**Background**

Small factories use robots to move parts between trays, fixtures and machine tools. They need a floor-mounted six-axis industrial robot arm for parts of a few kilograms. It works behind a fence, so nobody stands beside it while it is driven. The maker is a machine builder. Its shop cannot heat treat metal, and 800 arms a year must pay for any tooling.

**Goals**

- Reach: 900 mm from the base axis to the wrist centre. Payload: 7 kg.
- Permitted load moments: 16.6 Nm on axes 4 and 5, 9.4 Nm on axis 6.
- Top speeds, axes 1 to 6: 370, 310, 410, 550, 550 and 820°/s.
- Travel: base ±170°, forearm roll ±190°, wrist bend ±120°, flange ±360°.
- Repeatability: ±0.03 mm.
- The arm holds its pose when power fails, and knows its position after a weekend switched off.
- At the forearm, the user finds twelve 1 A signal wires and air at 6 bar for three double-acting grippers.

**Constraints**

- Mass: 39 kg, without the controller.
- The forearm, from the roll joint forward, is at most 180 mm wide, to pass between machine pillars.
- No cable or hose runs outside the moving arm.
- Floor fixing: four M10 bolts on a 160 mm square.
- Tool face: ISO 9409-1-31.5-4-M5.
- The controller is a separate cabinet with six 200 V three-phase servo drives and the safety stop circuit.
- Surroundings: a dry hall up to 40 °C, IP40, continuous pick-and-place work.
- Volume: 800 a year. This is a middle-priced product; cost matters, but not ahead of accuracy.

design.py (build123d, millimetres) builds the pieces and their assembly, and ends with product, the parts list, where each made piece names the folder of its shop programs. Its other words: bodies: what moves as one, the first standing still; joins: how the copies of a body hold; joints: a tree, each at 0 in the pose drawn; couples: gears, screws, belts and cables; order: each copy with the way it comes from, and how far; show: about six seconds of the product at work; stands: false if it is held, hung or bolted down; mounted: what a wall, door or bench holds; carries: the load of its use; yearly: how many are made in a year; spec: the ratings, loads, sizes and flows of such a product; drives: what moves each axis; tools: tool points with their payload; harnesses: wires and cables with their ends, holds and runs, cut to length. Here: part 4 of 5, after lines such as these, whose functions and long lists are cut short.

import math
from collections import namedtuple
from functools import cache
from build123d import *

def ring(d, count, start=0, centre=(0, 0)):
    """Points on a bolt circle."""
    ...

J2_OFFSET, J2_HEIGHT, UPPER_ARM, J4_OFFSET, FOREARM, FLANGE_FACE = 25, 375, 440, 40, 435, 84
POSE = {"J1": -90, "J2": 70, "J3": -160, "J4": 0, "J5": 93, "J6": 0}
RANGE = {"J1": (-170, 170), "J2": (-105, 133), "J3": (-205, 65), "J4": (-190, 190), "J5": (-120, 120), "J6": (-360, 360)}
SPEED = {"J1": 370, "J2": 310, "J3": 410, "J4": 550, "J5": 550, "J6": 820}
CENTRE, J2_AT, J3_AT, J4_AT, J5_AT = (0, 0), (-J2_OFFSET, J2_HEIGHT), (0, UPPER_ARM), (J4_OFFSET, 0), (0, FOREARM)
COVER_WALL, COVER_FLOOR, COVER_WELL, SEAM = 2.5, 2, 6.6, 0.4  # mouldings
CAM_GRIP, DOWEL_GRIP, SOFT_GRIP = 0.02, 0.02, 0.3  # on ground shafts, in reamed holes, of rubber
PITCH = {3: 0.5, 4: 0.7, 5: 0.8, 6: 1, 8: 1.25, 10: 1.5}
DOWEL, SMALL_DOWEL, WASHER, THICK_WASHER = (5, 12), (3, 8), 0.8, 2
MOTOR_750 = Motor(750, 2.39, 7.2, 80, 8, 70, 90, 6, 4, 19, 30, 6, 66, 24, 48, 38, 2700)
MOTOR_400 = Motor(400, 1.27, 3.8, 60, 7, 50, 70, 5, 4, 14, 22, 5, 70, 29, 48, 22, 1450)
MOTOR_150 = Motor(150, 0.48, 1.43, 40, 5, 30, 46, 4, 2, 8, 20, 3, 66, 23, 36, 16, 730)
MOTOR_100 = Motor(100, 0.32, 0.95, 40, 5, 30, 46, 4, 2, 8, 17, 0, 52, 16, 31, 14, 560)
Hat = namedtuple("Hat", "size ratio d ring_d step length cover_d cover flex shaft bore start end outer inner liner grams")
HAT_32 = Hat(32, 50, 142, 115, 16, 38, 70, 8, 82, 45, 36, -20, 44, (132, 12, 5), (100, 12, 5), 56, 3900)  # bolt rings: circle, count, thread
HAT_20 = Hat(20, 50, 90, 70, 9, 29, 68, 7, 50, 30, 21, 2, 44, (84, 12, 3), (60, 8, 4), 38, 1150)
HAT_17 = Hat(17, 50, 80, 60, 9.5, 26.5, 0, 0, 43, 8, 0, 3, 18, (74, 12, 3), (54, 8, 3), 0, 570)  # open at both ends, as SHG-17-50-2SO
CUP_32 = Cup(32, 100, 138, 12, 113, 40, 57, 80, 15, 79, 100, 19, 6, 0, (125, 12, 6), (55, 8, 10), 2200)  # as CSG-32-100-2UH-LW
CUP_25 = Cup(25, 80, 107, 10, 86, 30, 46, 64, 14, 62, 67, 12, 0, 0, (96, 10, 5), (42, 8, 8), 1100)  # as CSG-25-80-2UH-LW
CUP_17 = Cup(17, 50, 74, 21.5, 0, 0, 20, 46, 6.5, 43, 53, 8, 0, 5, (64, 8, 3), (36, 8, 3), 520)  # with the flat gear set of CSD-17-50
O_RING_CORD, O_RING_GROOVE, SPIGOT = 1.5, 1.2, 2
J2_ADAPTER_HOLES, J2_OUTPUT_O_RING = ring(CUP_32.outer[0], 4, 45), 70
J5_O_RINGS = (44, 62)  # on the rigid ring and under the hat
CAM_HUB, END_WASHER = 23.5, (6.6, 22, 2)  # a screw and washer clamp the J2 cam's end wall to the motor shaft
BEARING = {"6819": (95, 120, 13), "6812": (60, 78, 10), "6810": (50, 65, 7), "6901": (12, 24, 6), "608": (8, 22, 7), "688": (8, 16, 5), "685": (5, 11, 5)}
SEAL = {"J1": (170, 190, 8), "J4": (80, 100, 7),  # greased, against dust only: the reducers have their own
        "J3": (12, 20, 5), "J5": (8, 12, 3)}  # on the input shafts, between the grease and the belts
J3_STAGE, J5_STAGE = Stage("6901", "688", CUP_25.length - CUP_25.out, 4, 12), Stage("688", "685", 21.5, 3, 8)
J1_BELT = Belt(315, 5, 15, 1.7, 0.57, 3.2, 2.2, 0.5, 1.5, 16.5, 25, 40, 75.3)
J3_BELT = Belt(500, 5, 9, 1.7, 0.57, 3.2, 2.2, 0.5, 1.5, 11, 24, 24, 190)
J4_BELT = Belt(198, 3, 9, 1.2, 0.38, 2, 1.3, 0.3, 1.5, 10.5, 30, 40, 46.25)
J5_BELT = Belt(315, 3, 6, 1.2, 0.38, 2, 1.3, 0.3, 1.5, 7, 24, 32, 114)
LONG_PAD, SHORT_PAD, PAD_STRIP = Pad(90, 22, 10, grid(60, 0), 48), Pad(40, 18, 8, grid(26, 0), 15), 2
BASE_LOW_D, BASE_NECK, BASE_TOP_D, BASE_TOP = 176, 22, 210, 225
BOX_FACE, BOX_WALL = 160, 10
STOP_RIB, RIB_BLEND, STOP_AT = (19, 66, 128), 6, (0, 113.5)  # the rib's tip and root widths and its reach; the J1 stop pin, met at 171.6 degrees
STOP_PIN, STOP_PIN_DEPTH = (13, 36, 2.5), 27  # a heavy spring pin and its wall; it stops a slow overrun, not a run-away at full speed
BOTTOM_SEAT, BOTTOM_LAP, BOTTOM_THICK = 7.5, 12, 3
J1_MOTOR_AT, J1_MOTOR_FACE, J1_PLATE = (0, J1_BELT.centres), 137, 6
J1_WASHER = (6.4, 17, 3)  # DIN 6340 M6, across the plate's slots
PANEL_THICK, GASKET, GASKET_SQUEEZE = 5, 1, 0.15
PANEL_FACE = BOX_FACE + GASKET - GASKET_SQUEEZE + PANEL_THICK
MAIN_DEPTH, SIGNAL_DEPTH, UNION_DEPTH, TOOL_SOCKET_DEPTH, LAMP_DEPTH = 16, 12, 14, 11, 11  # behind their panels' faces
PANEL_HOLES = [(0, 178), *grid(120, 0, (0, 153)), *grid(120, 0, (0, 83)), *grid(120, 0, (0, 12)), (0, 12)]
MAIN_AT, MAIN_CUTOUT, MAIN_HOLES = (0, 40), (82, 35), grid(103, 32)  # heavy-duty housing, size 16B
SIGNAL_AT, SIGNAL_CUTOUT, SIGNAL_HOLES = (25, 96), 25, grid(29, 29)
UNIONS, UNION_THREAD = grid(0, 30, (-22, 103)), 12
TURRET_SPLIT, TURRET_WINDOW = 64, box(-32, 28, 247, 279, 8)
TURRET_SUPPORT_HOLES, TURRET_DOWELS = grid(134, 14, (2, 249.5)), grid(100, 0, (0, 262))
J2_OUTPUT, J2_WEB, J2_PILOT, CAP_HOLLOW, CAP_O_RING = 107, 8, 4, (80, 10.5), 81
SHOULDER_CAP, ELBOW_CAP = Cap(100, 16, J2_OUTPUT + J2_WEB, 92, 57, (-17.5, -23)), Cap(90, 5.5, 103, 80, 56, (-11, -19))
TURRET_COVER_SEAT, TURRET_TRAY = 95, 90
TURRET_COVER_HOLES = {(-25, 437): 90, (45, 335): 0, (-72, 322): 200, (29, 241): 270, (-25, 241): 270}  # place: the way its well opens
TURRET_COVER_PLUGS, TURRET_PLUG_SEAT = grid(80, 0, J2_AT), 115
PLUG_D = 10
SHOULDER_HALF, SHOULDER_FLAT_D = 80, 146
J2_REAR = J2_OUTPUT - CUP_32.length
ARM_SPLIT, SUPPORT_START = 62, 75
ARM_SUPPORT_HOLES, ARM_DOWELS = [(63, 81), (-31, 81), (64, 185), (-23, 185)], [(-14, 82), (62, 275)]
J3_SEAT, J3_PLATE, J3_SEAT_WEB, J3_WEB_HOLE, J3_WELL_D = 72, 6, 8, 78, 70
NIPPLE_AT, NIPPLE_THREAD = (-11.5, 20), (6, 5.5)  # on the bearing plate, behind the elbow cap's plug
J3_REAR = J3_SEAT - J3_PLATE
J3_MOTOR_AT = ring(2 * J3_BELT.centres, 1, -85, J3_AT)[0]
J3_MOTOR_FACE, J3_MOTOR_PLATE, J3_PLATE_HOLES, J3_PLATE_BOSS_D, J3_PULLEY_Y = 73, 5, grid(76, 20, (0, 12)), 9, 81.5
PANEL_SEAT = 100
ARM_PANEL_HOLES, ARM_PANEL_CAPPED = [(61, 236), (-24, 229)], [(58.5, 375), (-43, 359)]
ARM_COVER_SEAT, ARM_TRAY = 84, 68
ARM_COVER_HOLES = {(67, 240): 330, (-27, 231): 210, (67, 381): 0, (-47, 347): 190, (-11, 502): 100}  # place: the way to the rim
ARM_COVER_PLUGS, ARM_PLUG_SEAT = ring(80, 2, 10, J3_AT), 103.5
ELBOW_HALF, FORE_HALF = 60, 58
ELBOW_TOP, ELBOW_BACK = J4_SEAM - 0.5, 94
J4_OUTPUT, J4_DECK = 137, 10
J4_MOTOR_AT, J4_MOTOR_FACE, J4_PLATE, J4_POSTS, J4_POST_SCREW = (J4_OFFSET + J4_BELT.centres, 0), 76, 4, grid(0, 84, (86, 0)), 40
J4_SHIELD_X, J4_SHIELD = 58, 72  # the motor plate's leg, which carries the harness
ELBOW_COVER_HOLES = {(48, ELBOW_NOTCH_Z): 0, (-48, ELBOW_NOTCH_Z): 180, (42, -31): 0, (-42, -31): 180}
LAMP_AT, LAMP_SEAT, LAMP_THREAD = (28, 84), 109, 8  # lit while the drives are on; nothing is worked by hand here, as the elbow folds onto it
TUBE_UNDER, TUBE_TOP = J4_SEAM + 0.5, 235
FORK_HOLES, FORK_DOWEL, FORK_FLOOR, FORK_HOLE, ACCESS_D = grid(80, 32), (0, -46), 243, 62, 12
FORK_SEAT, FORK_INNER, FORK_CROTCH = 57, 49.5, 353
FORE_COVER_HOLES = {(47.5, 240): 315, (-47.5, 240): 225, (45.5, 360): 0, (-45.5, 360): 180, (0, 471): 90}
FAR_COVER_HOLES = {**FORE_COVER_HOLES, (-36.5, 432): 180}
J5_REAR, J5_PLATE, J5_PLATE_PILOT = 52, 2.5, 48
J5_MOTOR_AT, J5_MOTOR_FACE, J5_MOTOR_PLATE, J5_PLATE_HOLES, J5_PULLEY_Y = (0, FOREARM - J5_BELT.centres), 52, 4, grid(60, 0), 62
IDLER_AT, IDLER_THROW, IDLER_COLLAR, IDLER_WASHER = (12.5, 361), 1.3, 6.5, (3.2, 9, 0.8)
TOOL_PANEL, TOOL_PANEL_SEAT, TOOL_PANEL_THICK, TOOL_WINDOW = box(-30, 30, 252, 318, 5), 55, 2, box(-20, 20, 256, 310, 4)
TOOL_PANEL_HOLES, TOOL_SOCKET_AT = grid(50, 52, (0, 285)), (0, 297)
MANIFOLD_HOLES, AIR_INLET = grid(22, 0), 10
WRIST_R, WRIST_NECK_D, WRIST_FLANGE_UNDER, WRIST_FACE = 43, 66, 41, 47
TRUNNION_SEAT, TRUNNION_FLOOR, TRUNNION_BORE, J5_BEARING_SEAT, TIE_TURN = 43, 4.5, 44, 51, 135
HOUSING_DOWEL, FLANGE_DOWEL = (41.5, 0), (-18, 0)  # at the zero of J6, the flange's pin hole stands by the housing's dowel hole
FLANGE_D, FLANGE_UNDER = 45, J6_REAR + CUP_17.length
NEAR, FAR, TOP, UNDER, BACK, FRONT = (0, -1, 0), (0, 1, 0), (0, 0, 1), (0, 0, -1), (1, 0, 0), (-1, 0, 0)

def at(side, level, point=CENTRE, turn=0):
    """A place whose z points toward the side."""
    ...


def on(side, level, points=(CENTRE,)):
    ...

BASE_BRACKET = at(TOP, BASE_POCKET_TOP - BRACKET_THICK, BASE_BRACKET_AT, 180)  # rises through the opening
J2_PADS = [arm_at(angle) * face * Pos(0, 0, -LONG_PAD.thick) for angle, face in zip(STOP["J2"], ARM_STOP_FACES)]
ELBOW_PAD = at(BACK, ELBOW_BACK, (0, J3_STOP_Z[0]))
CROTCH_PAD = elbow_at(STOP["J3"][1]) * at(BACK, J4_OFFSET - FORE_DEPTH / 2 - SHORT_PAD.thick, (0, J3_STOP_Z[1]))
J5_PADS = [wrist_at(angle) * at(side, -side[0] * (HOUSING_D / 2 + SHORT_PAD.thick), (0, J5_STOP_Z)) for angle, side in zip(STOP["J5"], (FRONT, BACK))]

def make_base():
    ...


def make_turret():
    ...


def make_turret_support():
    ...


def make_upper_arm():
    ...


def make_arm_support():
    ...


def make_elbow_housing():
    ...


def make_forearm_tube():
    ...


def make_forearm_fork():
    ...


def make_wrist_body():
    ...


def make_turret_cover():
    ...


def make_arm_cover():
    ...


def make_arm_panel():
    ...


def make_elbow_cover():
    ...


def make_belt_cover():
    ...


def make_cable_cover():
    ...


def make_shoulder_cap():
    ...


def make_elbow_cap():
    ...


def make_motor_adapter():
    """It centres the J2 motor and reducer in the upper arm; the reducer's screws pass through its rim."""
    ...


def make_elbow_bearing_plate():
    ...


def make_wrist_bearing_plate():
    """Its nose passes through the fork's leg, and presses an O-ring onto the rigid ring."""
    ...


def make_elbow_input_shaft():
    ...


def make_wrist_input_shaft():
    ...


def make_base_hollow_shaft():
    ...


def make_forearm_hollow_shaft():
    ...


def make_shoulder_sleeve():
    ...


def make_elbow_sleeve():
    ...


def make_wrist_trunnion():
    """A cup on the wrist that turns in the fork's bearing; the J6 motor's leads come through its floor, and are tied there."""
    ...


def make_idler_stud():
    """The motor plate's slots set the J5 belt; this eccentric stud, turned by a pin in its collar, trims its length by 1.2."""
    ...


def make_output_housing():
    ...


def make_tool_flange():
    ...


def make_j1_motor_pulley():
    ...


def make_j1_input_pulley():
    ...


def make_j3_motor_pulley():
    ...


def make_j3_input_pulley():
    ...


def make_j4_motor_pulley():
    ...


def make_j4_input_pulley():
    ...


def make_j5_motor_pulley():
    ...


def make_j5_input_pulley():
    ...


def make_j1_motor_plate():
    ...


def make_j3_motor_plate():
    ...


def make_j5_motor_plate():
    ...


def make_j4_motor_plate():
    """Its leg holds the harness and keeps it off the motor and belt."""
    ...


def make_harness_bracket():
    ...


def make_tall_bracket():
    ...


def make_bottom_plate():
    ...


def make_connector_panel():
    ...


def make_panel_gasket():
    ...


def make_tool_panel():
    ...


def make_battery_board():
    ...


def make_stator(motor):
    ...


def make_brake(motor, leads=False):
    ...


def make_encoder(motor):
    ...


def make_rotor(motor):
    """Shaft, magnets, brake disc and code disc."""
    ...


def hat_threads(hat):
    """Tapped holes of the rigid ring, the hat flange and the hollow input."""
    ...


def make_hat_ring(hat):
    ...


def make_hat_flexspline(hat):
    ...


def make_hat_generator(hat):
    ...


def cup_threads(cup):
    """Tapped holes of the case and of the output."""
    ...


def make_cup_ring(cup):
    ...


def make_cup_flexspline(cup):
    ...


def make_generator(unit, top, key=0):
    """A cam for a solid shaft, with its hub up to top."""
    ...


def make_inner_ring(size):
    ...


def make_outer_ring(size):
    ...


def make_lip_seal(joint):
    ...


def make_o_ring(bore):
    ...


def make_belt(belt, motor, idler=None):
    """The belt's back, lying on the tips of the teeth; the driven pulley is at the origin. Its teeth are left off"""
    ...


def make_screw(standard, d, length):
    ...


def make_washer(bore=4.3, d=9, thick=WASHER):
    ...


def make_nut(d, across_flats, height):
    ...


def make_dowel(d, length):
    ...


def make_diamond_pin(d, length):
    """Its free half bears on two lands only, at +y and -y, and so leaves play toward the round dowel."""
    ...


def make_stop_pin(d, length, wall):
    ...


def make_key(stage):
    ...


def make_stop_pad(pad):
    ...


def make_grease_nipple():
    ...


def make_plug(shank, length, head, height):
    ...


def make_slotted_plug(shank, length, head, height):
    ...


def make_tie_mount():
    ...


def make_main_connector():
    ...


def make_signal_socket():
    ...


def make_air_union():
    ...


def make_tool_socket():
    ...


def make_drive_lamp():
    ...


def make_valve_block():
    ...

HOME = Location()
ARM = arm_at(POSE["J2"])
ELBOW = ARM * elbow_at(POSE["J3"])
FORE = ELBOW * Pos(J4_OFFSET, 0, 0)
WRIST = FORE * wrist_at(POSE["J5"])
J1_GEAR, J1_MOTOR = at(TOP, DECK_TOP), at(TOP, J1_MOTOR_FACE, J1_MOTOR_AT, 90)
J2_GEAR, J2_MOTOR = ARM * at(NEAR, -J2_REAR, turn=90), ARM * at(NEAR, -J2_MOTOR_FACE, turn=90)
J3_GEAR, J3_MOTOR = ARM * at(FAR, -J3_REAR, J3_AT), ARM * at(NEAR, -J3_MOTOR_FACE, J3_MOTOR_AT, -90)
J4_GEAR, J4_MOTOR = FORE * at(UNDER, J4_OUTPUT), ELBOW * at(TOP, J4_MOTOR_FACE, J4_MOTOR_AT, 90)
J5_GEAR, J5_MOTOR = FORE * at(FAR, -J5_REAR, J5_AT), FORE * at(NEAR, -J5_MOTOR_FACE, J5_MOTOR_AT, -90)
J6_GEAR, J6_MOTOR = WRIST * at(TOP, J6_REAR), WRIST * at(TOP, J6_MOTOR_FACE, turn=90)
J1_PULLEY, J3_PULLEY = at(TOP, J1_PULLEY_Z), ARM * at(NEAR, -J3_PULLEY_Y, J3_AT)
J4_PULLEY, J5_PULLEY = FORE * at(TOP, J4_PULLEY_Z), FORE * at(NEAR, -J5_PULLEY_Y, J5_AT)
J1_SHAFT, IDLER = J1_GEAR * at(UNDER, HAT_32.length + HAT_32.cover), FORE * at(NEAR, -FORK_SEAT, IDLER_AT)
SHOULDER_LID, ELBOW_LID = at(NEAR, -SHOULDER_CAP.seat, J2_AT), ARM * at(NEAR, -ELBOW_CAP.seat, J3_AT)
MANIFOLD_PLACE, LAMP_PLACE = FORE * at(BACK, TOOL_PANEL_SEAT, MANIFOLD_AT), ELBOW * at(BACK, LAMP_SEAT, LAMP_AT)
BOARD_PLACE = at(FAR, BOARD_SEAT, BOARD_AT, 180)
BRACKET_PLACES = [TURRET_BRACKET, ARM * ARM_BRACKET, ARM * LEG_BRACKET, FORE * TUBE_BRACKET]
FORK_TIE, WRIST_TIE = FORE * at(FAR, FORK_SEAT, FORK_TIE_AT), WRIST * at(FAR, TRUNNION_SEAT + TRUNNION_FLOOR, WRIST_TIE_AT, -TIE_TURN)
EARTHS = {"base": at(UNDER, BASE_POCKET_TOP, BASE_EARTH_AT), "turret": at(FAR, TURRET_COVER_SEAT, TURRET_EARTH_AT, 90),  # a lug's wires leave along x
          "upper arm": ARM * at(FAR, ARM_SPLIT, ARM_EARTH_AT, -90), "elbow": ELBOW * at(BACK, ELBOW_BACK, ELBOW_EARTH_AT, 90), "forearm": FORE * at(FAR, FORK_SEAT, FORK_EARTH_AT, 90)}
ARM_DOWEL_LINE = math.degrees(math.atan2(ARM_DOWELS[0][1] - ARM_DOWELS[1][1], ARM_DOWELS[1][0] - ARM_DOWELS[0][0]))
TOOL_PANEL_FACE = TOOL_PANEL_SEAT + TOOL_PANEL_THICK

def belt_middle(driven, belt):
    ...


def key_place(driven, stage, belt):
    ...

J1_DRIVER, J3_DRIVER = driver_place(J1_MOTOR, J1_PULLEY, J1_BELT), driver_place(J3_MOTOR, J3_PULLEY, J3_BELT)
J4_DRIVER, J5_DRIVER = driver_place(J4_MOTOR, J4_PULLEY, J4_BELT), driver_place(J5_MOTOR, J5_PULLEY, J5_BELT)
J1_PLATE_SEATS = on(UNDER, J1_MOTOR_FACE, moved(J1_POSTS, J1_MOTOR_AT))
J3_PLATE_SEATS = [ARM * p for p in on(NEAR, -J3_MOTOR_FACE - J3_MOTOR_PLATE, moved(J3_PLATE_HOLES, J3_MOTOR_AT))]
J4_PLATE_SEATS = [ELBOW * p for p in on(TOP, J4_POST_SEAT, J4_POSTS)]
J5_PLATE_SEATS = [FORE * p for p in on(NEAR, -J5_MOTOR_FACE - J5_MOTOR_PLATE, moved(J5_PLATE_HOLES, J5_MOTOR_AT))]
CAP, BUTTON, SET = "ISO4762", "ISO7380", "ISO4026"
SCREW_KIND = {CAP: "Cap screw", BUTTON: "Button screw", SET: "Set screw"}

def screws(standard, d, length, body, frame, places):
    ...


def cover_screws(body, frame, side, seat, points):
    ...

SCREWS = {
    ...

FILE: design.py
    "connector panel": screws(BUTTON, 4, 12, "base", HOME, on(FAR, PANEL_FACE, PANEL_HOLES)),
    "shoulder cap": screws(CAP, 3, 18, "turret", SHOULDER_LID, on(TOP, SHOULDER_CAP.thick - 3.2, ring(SHOULDER_CAP.circle, 4, SHOULDER_CAP.start))),
    "shoulder plug": screws(SET, 8, 5, "turret", SHOULDER_LID, on(TOP, SHOULDER_CAP.thick - 0.5, [SHOULDER_CAP.plug])),
    "elbow cap": screws(CAP, 3, 8, "upper arm", ELBOW_LID, on(TOP, ELBOW_CAP.thick - 3.2, ring(ELBOW_CAP.circle, 4, ELBOW_CAP.start))),
    "elbow plug": screws(SET, 8, 5, "upper arm", ELBOW_LID, on(TOP, ELBOW_CAP.thick - 0.5, [ELBOW_CAP.plug])),
    "turret cover": cover_screws("turret", HOME, FAR, TURRET_COVER_SEAT, TURRET_COVER_HOLES),
    "arm cover": cover_screws("upper arm", ARM, FAR, ARM_COVER_SEAT, ARM_COVER_HOLES),
    "arm panel": cover_screws("upper arm", ARM, NEAR, -PANEL_SEAT, ARM_PANEL_HOLES + ARM_PANEL_CAPPED),
    "elbow cover": cover_screws("elbow", ELBOW, BACK, ELBOW_BACK, ELBOW_COVER_HOLES),
    "belt cover": cover_screws("forearm", FORE, NEAR, -FORK_SEAT, FORE_COVER_HOLES),
    "cable cover": cover_screws("forearm", FORE, FAR, FORK_SEAT, FAR_COVER_HOLES),
}


def all_screws(standard, d, length):
    screw = make_screw(standard, d, length)
    return [place * screw for s in SCREWS.values() if s[:3] == (standard, d, length) for place in s.places]


def each(frame, places, piece, sunk=0):
    return [frame * place * Pos(0, 0, -sunk) * piece for place in places]


if __name__ == "__main__":
    assembly = Compound(children=[
        HOME * make_base(),  # Base-1
        HOME * make_turret(),  # Turret-1
        HOME * make_turret_support(),  # Turret support-1
        ARM * make_upper_arm(),  # Upper arm-1
        ARM * make_arm_support(),  # Arm support-1
        ELBOW * make_elbow_housing(),  # Elbow housing-1
        FORE * make_forearm_tube(),  # Forearm tube-1
        FORE * make_forearm_fork(),  # Forearm fork-1
        WRIST * make_wrist_body(),  # Wrist body-1
        WRIST * make_output_housing(),  # Output housing-1
        WRIST * Pos(0, 0, FLANGE_UNDER) * make_tool_flange(),  # Tool flange-1

        HOME * make_turret_cover(),  # Turret cover-1
        ARM * make_arm_cover(),  # Arm cover-1
        ARM * make_arm_panel(),  # Arm panel-1
        ELBOW * make_elbow_cover(),  # Elbow cover-1
        FORE * make_belt_cover(),  # Belt cover-1
        FORE * make_cable_cover(),  # Cable cover-1
        SHOULDER_LID * make_shoulder_cap(),  # Shoulder cap-1
        SHOULDER_LID * Pos(0, 0, O_RING_GROOVE / 2) * make_o_ring(CAP_O_RING),  # Cap O-ring-1
        ELBOW_LID * make_elbow_cap(),  # Elbow cap-1

        *each(HOME, [J1_MOTOR, J2_MOTOR], make_stator(MOTOR_750)),  # Stator 750 W
        *each(HOME, [J1_MOTOR, J2_MOTOR], make_brake(MOTOR_750)),  # Brake 750 W
        *each(HOME, [J1_MOTOR, J2_MOTOR], make_encoder(MOTOR_750)),  # Encoder 750 W
        *each(HOME, [J1_MOTOR, J2_MOTOR], make_rotor(MOTOR_750)),  # Rotor 750 W
        J3_MOTOR * make_stator(MOTOR_400),  # Stator 400 W-1
        J3_MOTOR * make_brake(MOTOR_400),  # Brake 400 W-1
        J3_MOTOR * make_encoder(MOTOR_400),  # Encoder 400 W-1
        J3_MOTOR * make_rotor(MOTOR_400),  # Rotor 400 W-1
        *each(HOME, [J4_MOTOR, J5_MOTOR], make_stator(MOTOR_150)),  # Stator 150 W
        *each(HOME, [J4_MOTOR, J5_MOTOR], make_brake(MOTOR_150)),  # Brake 150 W
        *each(HOME, [J4_MOTOR, J5_MOTOR], make_encoder(MOTOR_150)),  # Encoder 150 W
        *each(HOME, [J4_MOTOR, J5_MOTOR], make_rotor(MOTOR_150)),  # Rotor 150 W
        J6_MOTOR * make_stator(MOTOR_100),  # Stator 100 W-1
        J6_MOTOR * make_brake(MOTOR_100, leads=True),  # Brake 100 W-1
        J6_MOTOR * make_encoder(MOTOR_100),  # Encoder 100 W-1
        J6_MOTOR * make_rotor(MOTOR_100),  # Rotor 100 W-1

        J1_GEAR * make_hat_ring(HAT_32),  # J1 circular spline-1
        J1_GEAR * make_hat_flexspline(HAT_32),  # J1 flexspline-1
        J1_GEAR * make_hat_generator(HAT_32),  # J1 wave generator-1
        J1_SHAFT * make_base_hollow_shaft(),  # Base hollow shaft-1
        J1_PULLEY * make_j1_input_pulley(),  # J1 input pulley-1
        J1_DRIVER * make_j1_motor_pulley(),  # J1 motor pulley-1
        belt_middle(J1_PULLEY, J1_BELT) * make_belt(J1_BELT, J1_MOTOR_AT),  # J1 belt-1
        at(TOP, J1_MOTOR_FACE, J1_MOTOR_AT) * make_j1_motor_plate(),  # J1 motor plate-1
        at(UNDER, BASE_TOP - 1) * make_lip_seal("J1"),  # J1 seal-1
        at(TOP, BASE_TOP - STOP_PIN_DEPTH, STOP_AT) * make_stop_pin(*STOP_PIN),  # Stop pin-1

        J2_GEAR * make_cup_ring(CUP_32),  # J2 circular spline-1
        at(NEAR, -J2_REAR, J2_AT) * make_cup_flexspline(CUP_32),  # J2 flexspline-1
        J2_GEAR * make_generator(CUP_32, CAM_HUB, CUP_32.key),  # J2 wave generator-1
        J2_GEAR * Pos(0, 0, O_RING_GROOVE / 2) * make_o_ring(CUP_32.spigot),  # Adapter O-ring-1
        J2_MOTOR * Pos(0, 0, O_RING_GROOVE / 2) * make_o_ring(MOTOR_750.pilot),  # J2 O-ring-1
        at(NEAR, O_RING_GROOVE / 2 - J2_OUTPUT, J2_AT) * make_o_ring(J2_OUTPUT_O_RING),  # J2 O-ring-2
        J2_GEAR * Pos(0, 0, CAM_HUB) * make_washer(*END_WASHER),  # Shaft end washer-1
        J2_GEAR * make_motor_adapter(),  # Motor adapter-1
        at(NEAR, SHOULDER_HALF, J2_AT) * make_inner_ring("6819"),  # Bearing 6819 inner-1
        at(NEAR, SHOULDER_HALF, J2_AT) * make_outer_ring("6819"),  # Bearing 6819 outer-1
        at(NEAR, TURRET_TRAY - 1, J2_AT) * make_shoulder_sleeve(),  # Shoulder sleeve-1

        J3_GEAR * make_cup_ring(CUP_25),  # J3 circular spline-1
        ELBOW * at(FAR, -J3_REAR) * make_cup_flexspline(CUP_25),  # J3 flexspline-1
        J3_GEAR * make_generator(CUP_25, CAM_HUB),  # J3 wave generator-1
        J3_GEAR * Pos(0, 0, O_RING_GROOVE / 2) * make_o_ring(CUP_25.spigot),  # J3 O-ring-1
        J3_GEAR * make_elbow_bearing_plate(),  # Elbow bearing plate-1
        J3_GEAR * make_elbow_input_shaft(),  # Elbow input shaft-1
        J3_GEAR * at(UNDER, 0) * make_inner_ring("6901"),  # Bearing 6901 inner-1
        J3_GEAR * at(UNDER, 0) * make_outer_ring("6901"),  # Bearing 6901 outer-1
        J3_GEAR * Pos(0, 0, J3_STAGE.span) * make_inner_ring("688"),  # Bearing 688 inner-1
        J3_GEAR * Pos(0, 0, J3_STAGE.span) * make_outer_ring("688"),  # Bearing 688 outer-1
        J3_PULLEY * make_j3_input_pulley(),  # J3 input pulley-1
        J3_DRIVER * make_j3_motor_pulley(),  # J3 motor pulley-1
        belt_middle(J3_PULLEY, J3_BELT) * make_belt(J3_BELT, (J3_MOTOR_AT[0], J3_MOTOR_AT[1] - UPPER_ARM)),  # J3 belt-1
        ARM * at(NEAR, -J3_MOTOR_FACE, J3_MOTOR_AT) * make_j3_motor_plate(),  # J3 motor plate-1
        J3_GEAR * Pos(0, 0, -BEARING["6901"][2] - 1 - SEAL["J3"][2]) * make_lip_seal("J3"),  # J3 seal-1
        J3_GEAR * at(UNDER, -J3_PLATE, NIPPLE_AT) * make_grease_nipple(),  # Grease nipple-1
        key_place(J3_PULLEY, J3_STAGE, J3_BELT) * make_key(J3_STAGE),  # J3 key-1
        ELBOW * at(NEAR, ELBOW_HALF) * make_inner_ring("6812"),  # Bearing 6812 inner-1
        ELBOW * at(NEAR, ELBOW_HALF) * make_outer_ring("6812"),  # Bearing 6812 outer-1
        ARM * at(NEAR, ARM_TRAY + 1, J3_AT) * make_elbow_sleeve(),  # Elbow sleeve-1

        J4_GEAR * make_hat_ring(HAT_20),  # J4 circular spline-1
        J4_GEAR * make_hat_flexspline(HAT_20),  # J4 flexspline-1
        J4_GEAR * make_hat_generator(HAT_20),  # J4 wave generator-1
        J4_GEAR * make_forearm_hollow_shaft(),  # Forearm hollow shaft-1
        J4_PULLEY * make_j4_input_pulley(),  # J4 input pulley-1
        J4_DRIVER * make_j4_motor_pulley(),  # J4 motor pulley-1
        belt_middle(J4_PULLEY, J4_BELT) * make_belt(J4_BELT, (J4_BELT.centres, 0)),  # J4 belt-1
        ELBOW * at(UNDER, J4_MOTOR_FACE + J4_PLATE, (J4_SHIELD_X, 0)) * make_j4_motor_plate(),  # J4 motor plate-1
        FORE * at(UNDER, ELBOW_TOP) * make_lip_seal("J4"),  # J4 seal-1

        J5_GEAR * make_hat_ring(HAT_17),  # J5 circular spline-1
        WRIST * at(FAR, -J5_REAR, turn=15) * make_hat_flexspline(HAT_17),  # J5 flexspline-1
        J5_GEAR * make_generator(HAT_17, HAT_17.end),  # J5 wave generator-1
        J5_GEAR * Pos(0, 0, -O_RING_GROOVE / 2) * make_o_ring(J5_O_RINGS[0]),  # J5 O-ring-1
        J5_GEAR * Pos(0, 0, HAT_17.length - O_RING_GROOVE / 2) * make_o_ring(J5_O_RINGS[1]),  # Wrist O-ring-1
        J5_GEAR * Pos(0, 0, -BEARING["688"][2] - 1 - SEAL["J5"][2]) * make_lip_seal("J5"),  # J5 seal-1
        key_place(J5_PULLEY, J5_STAGE, J5_BELT) * make_key(J5_STAGE),  # J5 key-1
        J5_GEAR * make_wrist_bearing_plate(),  # Wrist bearing plate-1
        J5_GEAR * make_wrist_input_shaft(),  # Wrist input shaft-1
        J5_GEAR * at(UNDER, 0) * make_inner_ring("688"),  # Bearing 688 inner-2
        J5_GEAR * at(UNDER, 0) * make_outer_ring("688"),  # Bearing 688 outer-2
        IDLER * Pos(0, 0, IDLER_COLLAR) * make_inner_ring("608"),  # Bearing 608 inner-1
        IDLER * Pos(0, 0, IDLER_COLLAR) * make_outer_ring("608"),  # Bearing 608 outer-1
        J5_GEAR * Pos(0, 0, J5_STAGE.span) * make_inner_ring("685"),  # Bearing 685 inner-1
        J5_GEAR * Pos(0, 0, J5_STAGE.span) * make_outer_ring("685"),  # Bearing 685 outer-1
        J5_PULLEY * make_j5_input_pulley(),  # J5 input pulley-1
        J5_DRIVER * make_j5_motor_pulley(),  # J5 motor pulley-1
        belt_middle(J5_PULLEY, J5_BELT) * make_belt(J5_BELT, (0, -J5_BELT.centres), (IDLER_AT[0], IDLER_AT[1] - FOREARM)),  # J5 belt-1
        IDLER * make_idler_stud(),  # Idler stud-1
        IDLER * Pos(0, IDLER_THROW, IDLER_COLLAR + BEARING["608"][2]) * make_washer(*IDLER_WASHER),  # Idler washer-1
        FORE * at(NEAR, -J5_MOTOR_FACE, J5_MOTOR_AT) * make_j5_motor_plate(),  # J5 motor plate-1
        WRIST * at(NEAR, TRUNNION_SEAT) * make_wrist_trunnion(),  # Wrist trunnion-1
        FORE * at(FAR, J5_BEARING_SEAT, J5_AT) * make_inner_ring("6810"),  # Bearing 6810 inner-1
        FORE * at(FAR, J5_BEARING_SEAT, J5_AT) * make_outer_ring("6810"),  # Bearing 6810 outer-1

        J6_GEAR * make_cup_ring(CUP_17),  # J6 circular spline-1
        J6_GEAR * make_cup_flexspline(CUP_17),  # J6 flexspline-1
        J6_GEAR * Rot(0, 0, 90) * make_generator(CUP_17, CUP_17.length - CUP_17.out - 0.5),  # J6 wave generator-1
        J6_GEAR * Pos(0, 0, O_RING_GROOVE / 2) * make_o_ring(CUP_17.spigot),  # J6 O-ring-1
        J6_MOTOR * Pos(0, 0, O_RING_GROOVE / 2) * make_o_ring(MOTOR_100.pilot),  # Motor O-ring-1

        at(TOP, BOTTOM_SEAT - BOTTOM_THICK) * make_bottom_plate(),  # Bottom plate-1
        at(NEAR, BOX_FACE + GASKET) * make_panel_gasket(),  # Panel gasket-1
        at(NEAR, PANEL_FACE) * make_connector_panel(),  # Connector panel-1
        at(FAR, PANEL_FACE, MAIN_AT) * make_main_connector(),  # Main connector-1
        at(FAR, PANEL_FACE, SIGNAL_AT) * make_signal_socket(),  # Signal socket-1
        *each(HOME, on(FAR, PANEL_FACE, UNIONS), make_air_union()),  # Air union
        BOARD_PLACE * make_battery_board(),  # Battery board-1
        LAMP_PLACE * make_drive_lamp(),  # Drive lamp-1
        LAMP_PLACE * at(UNDER, -COVER_FLOOR) * make_nut(LAMP_THREAD, 10, 3),  # Lamp nut-1
        FORE * at(BACK, TOOL_PANEL_SEAT) * make_tool_panel(),  # Tool panel-1
        FORE * at(BACK, TOOL_PANEL_FACE, TOOL_SOCKET_AT) * make_tool_socket(),  # Tool socket-1
        *each(HOME, [*on(NEAR, PANEL_FACE - PANEL_THICK, UNIONS), FORE * at(FRONT, TOOL_PANEL_SEAT, TOOL_SOCKET_AT, 30)], make_nut(UNION_THREAD, 17, 4)),  # Panel nut
        MANIFOLD_PLACE * make_valve_block(),  # Valve block-1
        BASE_BRACKET * make_tall_bracket(),  # Tall bracket-1
        *each(HOME, BRACKET_PLACES, make_harness_bracket()),  # Harness bracket
        *each(HOME, [FORK_TIE, WRIST_TIE], make_tie_mount()),  # Tie mount

        *each(HOME, J2_PADS, make_stop_pad(LONG_PAD)),  # Long stop pad
        *each(HOME, [ARM * CROTCH_PAD, ELBOW * ELBOW_PAD, FORE * J5_PADS[0], FORE * J5_PADS[1]], make_stop_pad(SHORT_PAD)),  # Short stop pad
        *each(HOME, [at(FAR, TURRET_SPLIT, TURRET_DOWELS[0]), ARM * at(FAR, ARM_SPLIT, ARM_DOWELS[1]), FORE * at(TOP, TUBE_TOP, FORK_DOWEL)], make_dowel(*DOWEL), DOWEL[1] / 2),  # Dowel
        *each(HOME, [at(FAR, TURRET_SPLIT, TURRET_DOWELS[1]), ARM * at(FAR, ARM_SPLIT, ARM_DOWELS[0], ARM_DOWEL_LINE)], make_diamond_pin(*DOWEL), DOWEL[1] / 2),  # Diamond pin
        *each(WRIST, [at(TOP, WRIST_FACE, HOUSING_DOWEL), at(TOP, FLANGE_UNDER, FLANGE_DOWEL)], make_dowel(*SMALL_DOWEL), SMALL_DOWEL[1] / 2),  # Small dowel
        *each(HOME, on(FAR, TURRET_PLUG_SEAT, TURRET_COVER_PLUGS), make_slotted_plug(PLUG_D - 2 + SOFT_GRIP, 3, PLUG_D, 2)),  # Slotted plug
        *each(ARM, on(FAR, ARM_PLUG_SEAT, ARM_COVER_PLUGS), make_plug(PLUG_D - 2 + SOFT_GRIP, 3, PLUG_D, 2)),  # Cover plug
        *each(ARM, on(NEAR, -PANEL_SEAT - 5, ARM_PANEL_CAPPED), make_plug(COVER_WELL + SOFT_GRIP, 1.3, COVER_WELL + SOFT_GRIP, 1.3)),  # Screw cap
        *each(FORE, on(TOP, FORK_CROTCH, FORK_HOLES), make_plug(ACCESS_D + SOFT_GRIP, 5, ACCESS_D + 3, 1.5)),  # Access plug
        *each(HOME, J4_PLATE_SEATS + J3_PLATE_SEATS + J5_PLATE_SEATS, make_washer(thick=THICK_WASHER)),  # Washer
        *each(HOME, J1_PLATE_SEATS, make_washer(*J1_WASHER)),  # J1 washer
        *each(HOME, EARTHS.values(), make_washer(d=8)),  # Earth lock washer
        *all_screws(CAP, 3, 6),  # Cap screw M3x6
        *all_screws(CAP, 3, 8),  # Cap screw M3x8
        *all_screws(CAP, 3, 10),  # Cap screw M3x10
        *all_screws(CAP, 3, 16),  # Cap screw M3x16
        *all_screws(CAP, 3, 18),  # Cap screw M3x18
        *all_screws(CAP, 3, 20),  # Cap screw M3x20
        *all_screws(CAP, 3, 22),  # Cap screw M3x22
        *all_screws(CAP, 3, 30),  # Cap screw M3x30
        *all_screws(CAP, 4, 10),  # Cap screw M4x10
        *all_screws(CAP, 4, 12),  # Cap screw M4x12
        *all_screws(CAP, 4, 16),  # Cap screw M4x16
        *all_screws(CAP, 4, 40),  # Cap screw M4x40
        *all_screws(CAP, 5, 12),  # Cap screw M5x12
        *all_screws(CAP, 5, 16),  # Cap screw M5x16
        *all_screws(CAP, 5, 20),  # Cap screw M5x20
        *all_screws(CAP, 5, 25),  # Cap screw M5x25
        *all_screws(CAP, 5, 30),  # Cap screw M5x30
        *all_screws(CAP, 6, 14),  # Cap screw M6x14
        *all_screws(CAP, 6, 16),  # Cap screw M6x16
        *all_screws(CAP, 6, 20),  # Cap screw M6x20
        *all_screws(CAP, 6, 30),  # Cap screw M6x30
        *all_screws(CAP, 8, 20),  # Cap screw M8x20
        *all_screws(CAP, 10, 20),  # Cap screw M10x20
        *all_screws(BUTTON, 3, 6),  # Button screw M3x6
        *all_screws(BUTTON, 3, 8),  # Button screw M3x8
        *all_screws(BUTTON, 3, 20),  # Button screw M3x20
        *all_screws(BUTTON, 4, 6),  # Button screw M4x6
        *all_screws(BUTTON, 4, 8),  # Button screw M4x8
        *all_screws(BUTTON, 4, 10),  # Button screw M4x10
        *all_screws(BUTTON, 4, 12),  # Button screw M4x12
        *all_screws(SET, 3, 4),  # Set screw M3x4
        *all_screws(SET, 4, 5),  # Set screw M4x5
        *all_screws(SET, 4, 6),  # Set screw M4x6
        *all_screws(SET, 8, 5),  # Set screw M8x5
    ])


# ================================================================ product
def copies(piece, count, first=1):
    return [f"{piece}-{k}" for k in range(first, first + count)]


def screw_name(s):
    return f"{SCREW_KIND[s.standard]} M{s.d}x{s.length}"


SCREW_COPIES = {}
for use, kind in SCREWS.items():
    earlier = sum(len(names) for other, names in SCREW_COPIES.items() if SCREWS[other][:3] == kind[:3])
    SCREW_COPIES[use] = copies(screw_name(kind), len(kind.places), earlier + 1)


def point(frame, xyz=(0, 0, 0)):
    return [round(v, 4) for v in (frame * Pos(*xyz)).position]


def toward(frame, way=TOP):
    return [round(v, 7) for v in (frame * Pos(*way)).position - frame.position]


def made(material, finish, *names):
    return {name: {"folder": name.lower().replace(" ", "_"), "material": material, "finish": finish} for name in names}


def bought(name, finish, grams, material="steel", threads=()):
    return {"bought": name, "finish": finish, "grams": grams, "material": material, **({"threads": list(threads)} if threads else {})}


def female(holes):
    return [{"male": False, "d": d, "pitch": PITCH[d], "from": point(p), "to": point(p, (0, 0, -depth))} for places, d, depth in holes for p in places]


def thread(male, d, pitch, length):
    return [{"male": male, "d": d, "pitch": pitch, "from": [0, 0, 0], "to": [0, 0, length]}]


def motor_pieces(motor):
    name = f"AC servo motor {motor.watts} W 200 V, {motor.rated} Nm, {motor.frame} mm frame, 7000 rpm at most, with shaft seal, 24 V brake and absolute encoder"
    shares = {"Stator": (0.54, "black paint"), "Brake": (0.22, "dark grey paint"), "Encoder": (0.04, "black plastic"), "Rotor": (0.2, "steel")}
    shaft_end = female([(on(TOP, motor.reach), motor.key, 2.5 * motor.key)] * bool(motor.key))
    return {f"{part} {motor.watts} W": bought(name, finish, round(share * motor.grams), threads=shaft_end * (part == "Rotor")) for part, (share, finish) in shares.items()}


def reducer_pieces(joint, unit):
    hat = isinstance(unit, Hat)
    kind = "hollow hat" if hat and unit.bore else "hat" if hat else "flat cup" if unit is CUP_17 else "cup"
    name = f"strain wave reducer size {unit.size}, {unit.ratio}:1, {kind} unit with sealed crossed roller output bearing"
    holes = hat_threads(unit) if hat else (*cup_threads(unit), [])
    shares = zip(("circular spline", "flexspline", "wave generator"), (0.42, 0.43, 0.15) if hat else (0.66, 0.2, 0.14), holes)
    return {f"{joint} {part}": bought(name, "steel", round(share * unit.grams), threads=female(tapped_holes)) for part, share, tapped_holes in shares}

def bearing_pieces(size, grams):
    bore, d, width = BEARING[size]
    piece = bought(f"sealed ball bearing {size}-2RS C3, {bore} x {d} x {width}", "steel", grams / 2)
    return {f"Bearing {size} inner": piece, f"Bearing {size} outer": piece}


def belt_piece(belt):
    return bought(f"toothed belt HTD {belt.length}-{belt.pitch}M-{belt.width}", "black rubber", round(belt.length * belt.width * belt.pitch / 1300), "rubber CR")


def seal_piece(shaft, d, width):
    return bought(f"rotary lip seal {shaft} x {d} x {width} NBR", "black rubber", round((d * d - shaft * shaft) * width / 1400, 1), "rubber NBR")


def pad_piece(pad):
    return bought("stop pad {} x {} x {}, urethane 90 Shore A bonded to a steel strip".format(*pad), "black rubber", pad.grams, "TPU")


def motor(watts, k=1):
    return [f"{part} {watts} W-{k}" for part in ("Stator", "Brake", "Encoder", "Rotor")]


def reducer(joint):
    return [f"{joint} {part}-1" for part in ("circular spline", "flexspline", "wave generator")]


def bearing(size, k=1):
    return [f"Bearing {size} inner-{k}", f"Bearing {size} outer-{k}"]


# joint: link before, link after, a frame on the axis, its way, motor and which copy, the motor's frame, reducer, belt, rated and peak Nm at the joint
Drive = namedtuple("Drive", "on moves frame way motor copy place unit belt rated peak")
AXES = {
    "J1": Drive("base", "turret", J1_GEAR, TOP, MOTOR_750, 1, J1_MOTOR, HAT_32, J1_BELT, 99, 281),
    "J2": Drive("turret", "upper arm", ARM, NEAR, MOTOR_750, 2, J2_MOTOR, CUP_32, None, 178, 433),
    "J3": Drive("upper arm", "elbow", ELBOW, NEAR, MOTOR_400, 1, J3_MOTOR, CUP_25, J3_BELT, 76, 178),
    "J4": Drive("elbow", "forearm", FORE * Pos(0, 0, J4_OUTPUT), TOP, MOTOR_150, 1, J4_MOTOR, HAT_20, J4_BELT, 24, 72),
    "J5": Drive("forearm", "wrist", WRIST, NEAR, MOTOR_150, 2, J5_MOTOR, HAT_17, J5_BELT, 21, 44),
    "J6": Drive("wrist", "flange", J6_GEAR, TOP, MOTOR_100, 1, J6_MOTOR, CUP_17, None, 11, 23),
}
# Rated and peak are the motor's torques through belt and reducer at 75 %, or the reducer's own limits where these are lower.
# At top speed, which an axis holds for under a second, the motors run at 4900 to 6800 rpm.
# The greased cams then run at 3083 (J1), 5467 (J3), 4675 (J4), 4583 (J5) and 6833 rpm (J6), of the 4800, 5600, 6500, 7300 and 7300 allowed.
# J2 needs 100:1 to hold the level arm, and so 5167 rpm: it runs in 35 ml of ISO VG 68 gear oil, in which size 32 is allowed 7000.
WRIST_LOAD = {"J4": 16.6, "J5": 16.6, "J6": 9.4}  # Nm allowed
O_RINGS = {"Cap": CAP_O_RING, "Adapter": CUP_32.spigot, "J2": J2_OUTPUT_O_RING, "J3": CUP_25.spigot, "J5": J5_O_RINGS[0], "Wrist": J5_O_RINGS[1], "J6": CUP_17.spigot, "Motor": MOTOR_100.pilot}

PIECES = {
    # The foundry heat treats the castings to T6 before they are milled
    **made("aluminium A356", "white paint", "Base", "Turret", "Turret support", "Upper arm", "Arm support", "Elbow housing", "Forearm tube", "Forearm fork"),
    **made("aluminium A356", "#12a5dc paint", "Wrist body"),
    **made("ABS", "white plastic", "Turret cover", "Arm cover", "Arm panel", "Elbow cover", "Belt cover", "Cable cover"),
    **made("aluminium 6061-T6", "white paint", "Shoulder cap", "Elbow cap"),
    **made("aluminium 6061-T6", "aluminium", "Output housing", "Motor adapter", "Elbow bearing plate", "Wrist bearing plate", "Wrist trunnion",
           "Base hollow shaft", "Forearm hollow shaft", *(f"{j} {end} pulley" for j in ("J1", "J3", "J4", "J5") for end in ("motor", "input"))),
    **made("steel C45", "steel", "Tool flange", "Elbow input shaft", "Wrist input shaft", "Idler stud"),
    **made("acetal (POM)", "white plastic", "Shoulder sleeve", "Elbow sleeve"),
    **made("mild steel S235", "zinc steel", "J1 motor plate", "J3 motor plate", "J4 motor plate", "J5 motor plate", "Harness bracket", "Tall bracket"),
    **made("mild steel S235", "white paint", "Tool panel"),
    **made("aluminium 5052-H32", "white paint", "Connector panel"),
    **made("aluminium 5052-H32", "aluminium", "Bottom plate"),
    **made("rubber NBR", "black rubber", "Panel gasket"),
    **made("FR4", "green", "Battery board"),
    **{name: piece for joint, axis in AXES.items() for name, piece in {**motor_pieces(axis.motor), **reducer_pieces(joint, axis.unit)}.items()},
    **{f"{joint} belt": belt_piece(axis.belt) for joint, axis in AXES.items() if axis.belt},
    **{f"{name} O-ring": {"bought": f"ORING {bore}x{O_RING_CORD}"} for name, bore in O_RINGS.items()},
    **{f"{joint} seal": seal_piece(*size) for joint, size in SEAL.items()},
    **bearing_pieces("6819", 290), **bearing_pieces("6812", 104), **bearing_pieces("6810", 52), **bearing_pieces("6901", 11),
    **bearing_pieces("608", 12), **bearing_pieces("688", 4), **bearing_pieces("685", 2),
    **{screw_name(s): {"bought": f"{s.standard} M{s.d}x{s.length}"} for s in SCREWS.values()},
    "Washer": bought(f"thick hardened washer 4.3 x 9 x {THICK_WASHER}", "blackened steel", 0.8),
    "J1 washer": bought("thick hardened washer DIN 6340, {} x {} x {}".format(*J1_WASHER), "blackened steel", 4.6),
    "Idler washer": bought("plain washer {} x {} x {}".format(*IDLER_WASHER), "zinc steel", 0.2),
    "Earth lock washer": bought("serrated lock washer DIN 6798 A4.3, under the earth lug", "zinc steel", 0.2),
    "Shaft end washer": bought("large washer ISO 7094 M6", "zinc steel", 5.5),
    "Dowel": {"bought": "ISO2338 {}x{}".format(*DOWEL)},
    "Small dowel": {"bought": "ISO2338 {}x{}".format(*SMALL_DOWEL)},
    "Diamond pin": bought("diamond locating pin {} x {}, hardened".format(*DOWEL), "steel", 1.6),
    "Stop pin": bought("heavy slotted spring pin ISO 8752, {} x {}".format(*STOP_PIN), "blackened steel", 23, "spring steel"),
    "Long stop pad": pad_piece(LONG_PAD),
    "Short stop pad": pad_piece(SHORT_PAD),
    **{f"{joint} key": bought(f"parallel key DIN 6885 A {s.key} x {s.key} x {s.key_length}", "steel", grams) for joint, s, grams in (("J3", J3_STAGE, 1.4), ("J5", J5_STAGE, 0.5))},
    "Grease nipple": bought("funnel grease nipple DIN 3405 A M6", "zinc steel", 2, "steel", thread(True, NIPPLE_THREAD[0], 1, -NIPPLE_THREAD[1])),
    "Main connector": bought("heavy-duty bulkhead connector, size 16B, 72 poles and earth, 250 V 10 A", "grey paint", 260, "aluminium"),
    "Signal socket": bought("square-flange circular socket, 12 poles, 2 A", "#1414c8 plastic", 35, "PA6"),
    "Tool socket": bought("M12 panel socket, 12 poles, 1.5 A", "nickel", 18, "brass", thread(True, UNION_THREAD, 1, -TOOL_SOCKET_DEPTH)),
    "Air union": bought("push-in bulkhead union for 4 mm tube, M12x1", "#1414c8 plastic", 20, "brass", thread(True, UNION_THREAD, 1, -UNION_DEPTH)),
    "Panel nut": bought("panel nut M12x1", "nickel", 4, "brass", thread(False, UNION_THREAD, 1, 4)),
    "Drive lamp": bought("LED panel indicator 8 mm with smoked lens, 24 V 10 mA", "black plastic", 4, "PA6", thread(True, LAMP_THREAD, 0.75, -LAMP_DEPTH)),
    "Lamp nut": bought("panel nut M8x0.75", "nickel", 0.9, "brass", thread(False, LAMP_THREAD, 0.75, 3)),
    "Valve block": bought("valve block with three 10 mm latching 4/2 solenoid valves, 24 V 0.4 W, 7 bar", "aluminium", 75, "aluminium", female([(on(TOP, 0, MANIFOLD_HOLES), 3, 6)])),
    "Tie mount": bought("screw-down cable tie mount M3", "white plastic", 1, "PA6"),
    "Cover plug": bought("ribbed blanking plug 8 mm", "light grey plastic", 0.3, "TPE"),
    "Slotted plug": bought("ribbed blanking plug 8 mm with cross slot", "light grey plastic", 0.3, "TPE"),
    "Screw cap": bought("ribbed counterbore cap for M3", "white plastic", 0.1, "TPE"),
    "Access plug": bought("ribbed blanking plug 12 mm", "white plastic", 0.8, "TPE"),
}

BODIES = {
    "base": [],
    "turret": ["Turret-1", "Turret support-1", "Turret cover-1", "Shoulder cap-1", "Cap O-ring-1", "J1 flexspline-1", "Base hollow shaft-1", "J2 flexspline-1", "J2 O-ring-2",
               "Earth lock washer-2", "Bearing 6819 inner-1", "Shoulder sleeve-1", "Harness bracket-1", *copies("Long stop pad", 2), "Dowel-1", "Diamond pin-1", *copies("Slotted plug", 2)],
    "upper arm": ["Upper arm-1", "Arm support-1", "Arm cover-1", "Arm panel-1", "Elbow cap-1", *motor(750, 2)[:3], "J2 circular spline-1", "Adapter O-ring-1", "J2 O-ring-1",
                  "Motor adapter-1", "Bearing 6819 outer-1", *motor(400)[:3], "J3 motor plate-1", "J3 belt-1", "J3 circular spline-1", "J3 O-ring-1", "J3 seal-1",
                  "Elbow bearing plate-1", "Grease nipple-1", "Bearing 6901 outer-1", "Bearing 6812 inner-1", "Elbow sleeve-1", *copies("Harness bracket", 2, 2),
                  *copies("Washer", 4, 3), "Earth lock washer-3", "Short stop pad-1", "Dowel-2", "Diamond pin-2", *copies("Cover plug", 2), *copies("Screw cap", 2)],
    "elbow": ["Elbow housing-1", "Elbow cover-1", "J3 flexspline-1", "Bearing 688 outer-1", "Bearing 6812 outer-1", *motor(150)[:3], "J4 motor plate-1", "J4 belt-1",
              "J4 flexspline-1", "J4 seal-1", "Drive lamp-1", "Lamp nut-1", *copies("Washer", 2), "Earth lock washer-4", "Short stop pad-2"],
    "forearm": ["Forearm tube-1", "Forearm fork-1", "Dowel-3", "Belt cover-1", "Cable cover-1", "J4 circular spline-1", "Forearm hollow shaft-1", *motor(150, 2)[:3],
                "J5 motor plate-1", "J5 belt-1", "J5 circular spline-1", "J5 O-ring-1", "J5 seal-1", "Wrist bearing plate-1", "Bearing 688 outer-2", "Idler stud-1", "Idler washer-1",
                "Bearing 608 inner-1", "Bearing 6810 outer-1", "Tool panel-1", "Tool socket-1", "Panel nut-3", "Valve block-1",
                "Harness bracket-4", "Tie mount-1", *copies("Washer", 2, 7), "Earth lock washer-5", *copies("Short stop pad", 2, 3), *copies("Access plug", 4)],
    "wrist": ["Wrist body-1", "Output housing-1", "Small dowel-1", "J5 flexspline-1", "Wrist O-ring-1", "Bearing 685 outer-1", "Wrist trunnion-1", "Bearing 6810 inner-1",
              "Tie mount-2", *motor(100)[:3], "Motor O-ring-1", "J6 circular spline-1", "J6 O-ring-1"],
    "flange": ["Tool flange-1", "Small dowel-2", "J6 flexspline-1"],
    "J1 input": ["J1 wave generator-1", "J1 input pulley-1"],
    "J1 rotor": ["Rotor 750 W-1", "J1 motor pulley-1"],
    "J2 rotor": ["Rotor 750 W-2", "J2 wave generator-1", "Shaft end washer-1"],
    "J3 input": ["J3 wave generator-1", "Elbow input shaft-1", "J3 key-1", "J3 input pulley-1", "Bearing 6901 inner-1", "Bearing 688 inner-1"],
    "J3 rotor": ["Rotor 400 W-1", "J3 motor pulley-1"],
    "J4 input": ["J4 wave generator-1", "J4 input pulley-1"],
    "J4 rotor": ["Rotor 150 W-1", "J4 motor pulley-1"],
    "J5 input": ["J5 wave generator-1", "Wrist input shaft-1", "J5 key-1", "J5 input pulley-1", "Bearing 688 inner-2", "Bearing 685 inner-1"],
    "J5 rotor": ["Rotor 150 W-2", "J5 motor pulley-1"],
    "J5 idler": ["Bearing 608 outer-1"],
    "J6 rotor": ["Rotor 100 W-1", "J6 wave generator-1"],
}
for use, kind in SCREWS.items():
    BODIES[kind.body] += SCREW_COPIES[use]

JOINTS, COUPLES, DRIVES = [], [], []
for joint, axis in AXES.items():
    way, carrier = toward(axis.frame, axis.way), axis.moves if joint == "J2" else axis.on
    fast = f"{joint} input" if axis.belt else f"{joint} rotor"
    ratio = {"J2": axis.unit.ratio, "J4": axis.unit.ratio + 1}.get(joint, -axis.unit.ratio)  # at J2 and J4 the rigid ring is what moves
    stator, _, _, rotor = motor(axis.motor.watts, axis.copy)
    JOINTS.append({"name": joint, "type": "hinge", "on": axis.on, "moves": axis.moves, "at": point(axis.frame), "axis": way, "range": [end - POSE[joint] for end in RANGE[joint]]})
    JOINTS.append({"name": fast, "type": "hinge", "on": carrier, "moves": fast, "at": point(axis.frame), "axis": way})
    COUPLES.append({"follows": fast, "drive": joint, "ratio": ratio, "unit": True,
                    "between": [f"{joint} wave generator-1", f"{joint} {'circular spline' if joint == 'J4' else 'flexspline'}-1"]})
    if axis.belt:
        JOINTS.append({"name": f"{joint} rotor", "type": "hinge", "on": carrier, "moves": f"{joint} rotor", "at": point(axis.place), "axis": way})
        COUPLES.append({"follows": f"{joint} rotor", "drive": fast, "between": [f"{joint} motor pulley-1", f"{joint} input pulley-1"], "belt": f"{joint} belt-1"})
    DRIVES.append({"joint": joint, "by": [stator, rotor], "rated": axis.rated, "peak": axis.peak, "speed": SPEED[joint], "brake": True})
JOINTS.append({"name": "J5 idler", "type": "hinge", "on": "forearm", "moves": "J5 idler", "at": point(IDLER), "axis": toward(IDLER)})
COUPLES.append({"follows": "J5 idler", "drive": "J5 input", "between": ["Bearing 608 outer-1", "J5 input pulley-1"], "belt": "J5 belt-1", "crossed": True})

COVER_PLUGS = copies("Slotted plug", 2) + copies("Cover plug", 2)
PRESSED = [("J1 seal-1", "Base-1"), ("J3 seal-1", "Elbow bearing plate-1"), ("J4 seal-1", "Elbow housing-1"), ("J5 seal-1", "Wrist bearing plate-1"),
           ("Bearing 6819 outer-1", "Upper arm-1"), ("Bearing 6812 outer-1", "Elbow housing-1"), ("Bearing 6810 outer-1", "Forearm fork-1"), ("Bearing 608 inner-1", "Idler stud-1"),
           *((name, "Elbow input shaft-1") for name in ("Bearing 6901 inner-1", "J3 wave generator-1", "Bearing 688 inner-1")),
           *((name, "Wrist input shaft-1") for name in ("Bearing 688 inner-2", "J5 wave generator-1", "Bearing 685 inner-1")),
           ("Stop pin-1", "Base-1"), *zip(copies("Dowel", 3), ["Turret-1", "Upper arm-1", "Forearm tube-1"]), *zip(copies("Diamond pin", 2), ["Turret-1", "Upper arm-1"]),
           *zip(copies("Small dowel", 2), ["Wrist body-1", "J6 flexspline-1"]), *zip(COVER_PLUGS, ["Turret cover-1"] * 2 + ["Arm cover-1"] * 2),
           *((cap, "Arm panel-1") for cap in copies("Screw cap", 2)), *((plug, "Forearm fork-1") for plug in copies("Access plug", 4))]
SNAPPED = [("Shoulder sleeve-1", "Turret support-1"), ("Elbow sleeve-1", "Arm support-1")]


# ---------------------------------------------------------------- order of assembly
def put(names, frame=None, way=TOP, travel=60):
    step = {"put": [names] if isinstance(names, str) else names}
    return step if frame is None else {**step, "from": toward(frame, way), "travel": travel}


def screw_in(use, sunk=2):
    return put(SCREW_COPIES[use], SCREWS[use].places[0], TOP, SCREWS[use].length + (22 if SCREWS[use].standard == SET else sunk))


def bench(name, steps, frame, way, travel):
    """Built aside, then brought in as one."""
    return [{"group": name, "steps": steps}, put("@" + name, frame, way, travel)]


def belt_on(joint):
    return {"put": [f"{joint} belt-1"], "in_place": "wound"}  # an endless belt, slipped over the pulleys while the motor plate is loose


def motor_on_plate(joint):
    axis = AXES[joint]
    return [put(f"{joint} motor plate-1"), put(motor(axis.motor.watts, axis.copy), axis.place, UNDER, 110), screw_in(f"{joint} motor"),
            put(f"{joint} motor pulley-1", axis.place), screw_in(f"{joint} driver")]


def input_on_plate(joint, limb, frame, main, pilot):
    """The bearings are pressed on by their inner rings; then the plate slides over, and the whole goes into the reducer."""
    return bench(f"{joint} input", [put(f"{limb} input shaft-1"), put(f"{joint} wave generator-1", frame), put(pilot, frame), put(main, frame, UNDER),
                                    put(f"{limb} bearing plate-1", frame, UNDER), put(f"{joint} O-ring-1", frame), put(f"{joint} seal-1", frame, UNDER),
                                    put(f"{joint} key-1", frame, BACK), put(f"{joint} input pulley-1", frame, UNDER), screw_in(f"{joint} pulley")], frame, UNDER, 60)


def pad_on(pad, use):
    return [put(pad, SCREWS[use].places[0], TOP, 20), screw_in(use, 10)]


def earth_on(link):
    return [put(f"Earth lock washer-{list(EARTHS).index(link) + 1}", EARTHS[link], TOP, 20), screw_in(f"{link} earth")]


# The J6 cam is fixed on the motor's flat by the two set screws that it is sold with
ORDER = [
    put("Base-1"), put("J1 seal-1", HOME), put("Stop pin-1", HOME),
    *bench("turret", [put(reducer("J1")), put("Base hollow shaft-1", HOME, TOP, 120), screw_in("J1 shaft"), put("J1 input pulley-1", HOME, UNDER), screw_in("J1 pulley"),
                      put("Turret-1", HOME), screw_in("J1 flange"), *pad_on("Long stop pad-1", "J2 pad 0"), *pad_on("Long stop pad-2", "J2 pad 1"),
                      put(["Dowel-1", "Diamond pin-1"], HOME, FAR)], HOME, TOP, 110),
    screw_in("J1 ring"), *bench("J1 motor", motor_on_plate("J1"), HOME, UNDER, 180), belt_on("J1"), put(copies("J1 washer", 4), HOME, UNDER), screw_in("J1 plate"),
    put("Battery board-1", HOME, FAR), screw_in("board"), put("Tall bracket-1", HOME, UNDER), screw_in("base bracket"),
    *bench("upper arm", [put(reducer("J2")), put("Adapter O-ring-1", ARM, FAR), put("Motor adapter-1", ARM, FAR), screw_in("J2 adapter"), put("J2 O-ring-1", ARM, FAR),
                         put(motor(750, 2), ARM, FAR), screw_in("J2 motor"), put("Shaft end washer-1", ARM, NEAR), screw_in("J2 cam", 20),
                         put("Upper arm-1", ARM, FAR, 210), screw_in("J2 case"), put(bearing("6819"), ARM, FAR), *pad_on("Short stop pad-1", "crotch pad"),
                         put(["Harness bracket-2", "Dowel-2", "Diamond pin-2"], ARM, FAR), screw_in("arm bracket"), put("J2 O-ring-2", ARM, NEAR)], HOME, FAR, 220),
    screw_in("J2 output"), put("Turret support-1", HOME, FAR), screw_in("turret support"),
    put(["Shoulder sleeve-1", "Harness bracket-1"], HOME, FAR), screw_in("turret bracket"),
    *bench("J3 reducer", [put(reducer("J3")[:2]), *input_on_plate("J3", "Elbow", J3_GEAR, bearing("6901"), bearing("688")), put("Grease nipple-1", J3_GEAR, UNDER, 6)], ARM, FAR, 60),
    screw_in("J3 case"),
    {"put": ["J3 motor plate-1"], "path": [toward(ARM, (0, -4, 0)), toward(ARM, (0, 0, 20)), toward(ARM, (0, -50, 0))]}, put(copies("Washer", 4, 3), ARM, NEAR), screw_in("J3 plate"),
    *bench("J3 motor", [put(motor(400)), put("J3 motor pulley-1", J3_MOTOR), screw_in("J3 driver")], ARM, FAR, 170), screw_in("J3 motor"), belt_on("J3"),
    *bench("elbow", [put("Elbow housing-1"), put(bearing("6812"), ELBOW, FAR), *pad_on("Short stop pad-2", "elbow pad")], ELBOW, FAR, 60), screw_in("J3 output"),
    *bench("J4 reducer", [put(reducer("J4")), put("Forearm hollow shaft-1", FORE, TOP, 70), screw_in("J4 shaft"), put("J4 input pulley-1", FORE, UNDER),
                          screw_in("J4 pulley")], FORE, TOP, 80), screw_in("J4 case"), put("J4 seal-1", FORE),
    *bench("J4 motor", motor_on_plate("J4"), ELBOW, BACK, 42), belt_on("J4"), put(copies("Washer", 2), ELBOW), screw_in("J4 plate"),
    put("Forearm tube-1", FORE), screw_in("J4 output"), put(["Harness bracket-4", "Dowel-3"], FORE), screw_in("tube bracket"),
    *earth_on("base"), *earth_on("turret"), *earth_on("upper arm"),
    # The arm harness is laid here, while base and upper arm are open; its free tail passes the support's window as that comes on
    put("Arm support-1", ARM, FAR), screw_in("arm support"), put(["Elbow sleeve-1", "Harness bracket-3"], ARM, FAR), screw_in("leg bracket"), *earth_on("elbow"),
    # The forearm harness is threaded here, from the support's tray through the sleeve and J4, while elbow and forearm tube are open
    *bench("fork", [put("Forearm fork-1"), put(bearing("6810"), FORE, FAR), put("Tie mount-1", FORE, FAR), screw_in("fork tie"),
                    *pad_on("Short stop pad-3", "J5 pad 0"), *pad_on("Short stop pad-4", "J5 pad 1")], FORE, TOP, 40),
    screw_in("fork"), put(copies("Access plug", 4), FORE), *earth_on("forearm"),
    {"group": "wrist", "steps": [
        put("Wrist body-1"), put("Wrist O-ring-1", WRIST, NEAR), put(reducer("J5")[:2], WRIST, NEAR), screw_in("J5 output"), put("Small dowel-1", WRIST),
        *bench("J6", [put("Output housing-1"), put("Motor O-ring-1", WRIST, UNDER), put(motor(100), WRIST, UNDER), screw_in("J6 motor"), put("J6 wave generator-1", WRIST),
                      put("J6 O-ring-1", WRIST),
                      # The flange's dowel is pressed in while the cup is empty, with an anvil under the cup's floor
                      *bench("J6 reducer", [put(reducer("J6")[:2]), put("Small dowel-2", WRIST)], WRIST, TOP, 60),
                      screw_in("J6 case"), put("Tool flange-1", WRIST), screw_in("flange")], WRIST, TOP, 95), screw_in("housing")]},
    {"put": ["@wrist"], "path": [toward(WRIST, (0, J5_REAR - FORK_INNER + 1, 0)), toward(WRIST, (0, 0, 100))]},
    put("Wrist trunnion-1", FORE, FAR), screw_in("trunnion"), put("Tie mount-2", FORE, FAR), screw_in("wrist tie"),
    *input_on_plate("J5", "Wrist", J5_GEAR, bearing("688", 2), bearing("685")), screw_in("J5 ring"),
    *bench("J5 motor", motor_on_plate("J5"), FORE, NEAR, 120),
    put("Idler stud-1", IDLER), put(bearing("608"), IDLER), put("Idler washer-1", IDLER), screw_in("idler"), belt_on("J5"),
    put(copies("Washer", 2, 7), FORE, NEAR), screw_in("J5 plate"),
    put("Panel gasket-1", HOME, FAR),
    *bench("tool panel", [put("Tool panel-1"), put("Tool socket-1", FORE, BACK), put("Panel nut-3", FORE, FRONT),
                          put("Valve block-1", FORE, FRONT), screw_in("manifold")], FORE, BACK, 50), screw_in("tool panel"),
    *bench("connector panel", [put("Connector panel-1"), put(["Main connector-1", "Signal socket-1", *copies("Air union", 2)], HOME, FAR), screw_in("main connector"),
                               screw_in("signal socket"), put(copies("Panel nut", 2), HOME, NEAR)], HOME, FAR, 40), screw_in("connector panel"),
    put("Bottom plate-1", HOME, UNDER), screw_in("bottom plate"),
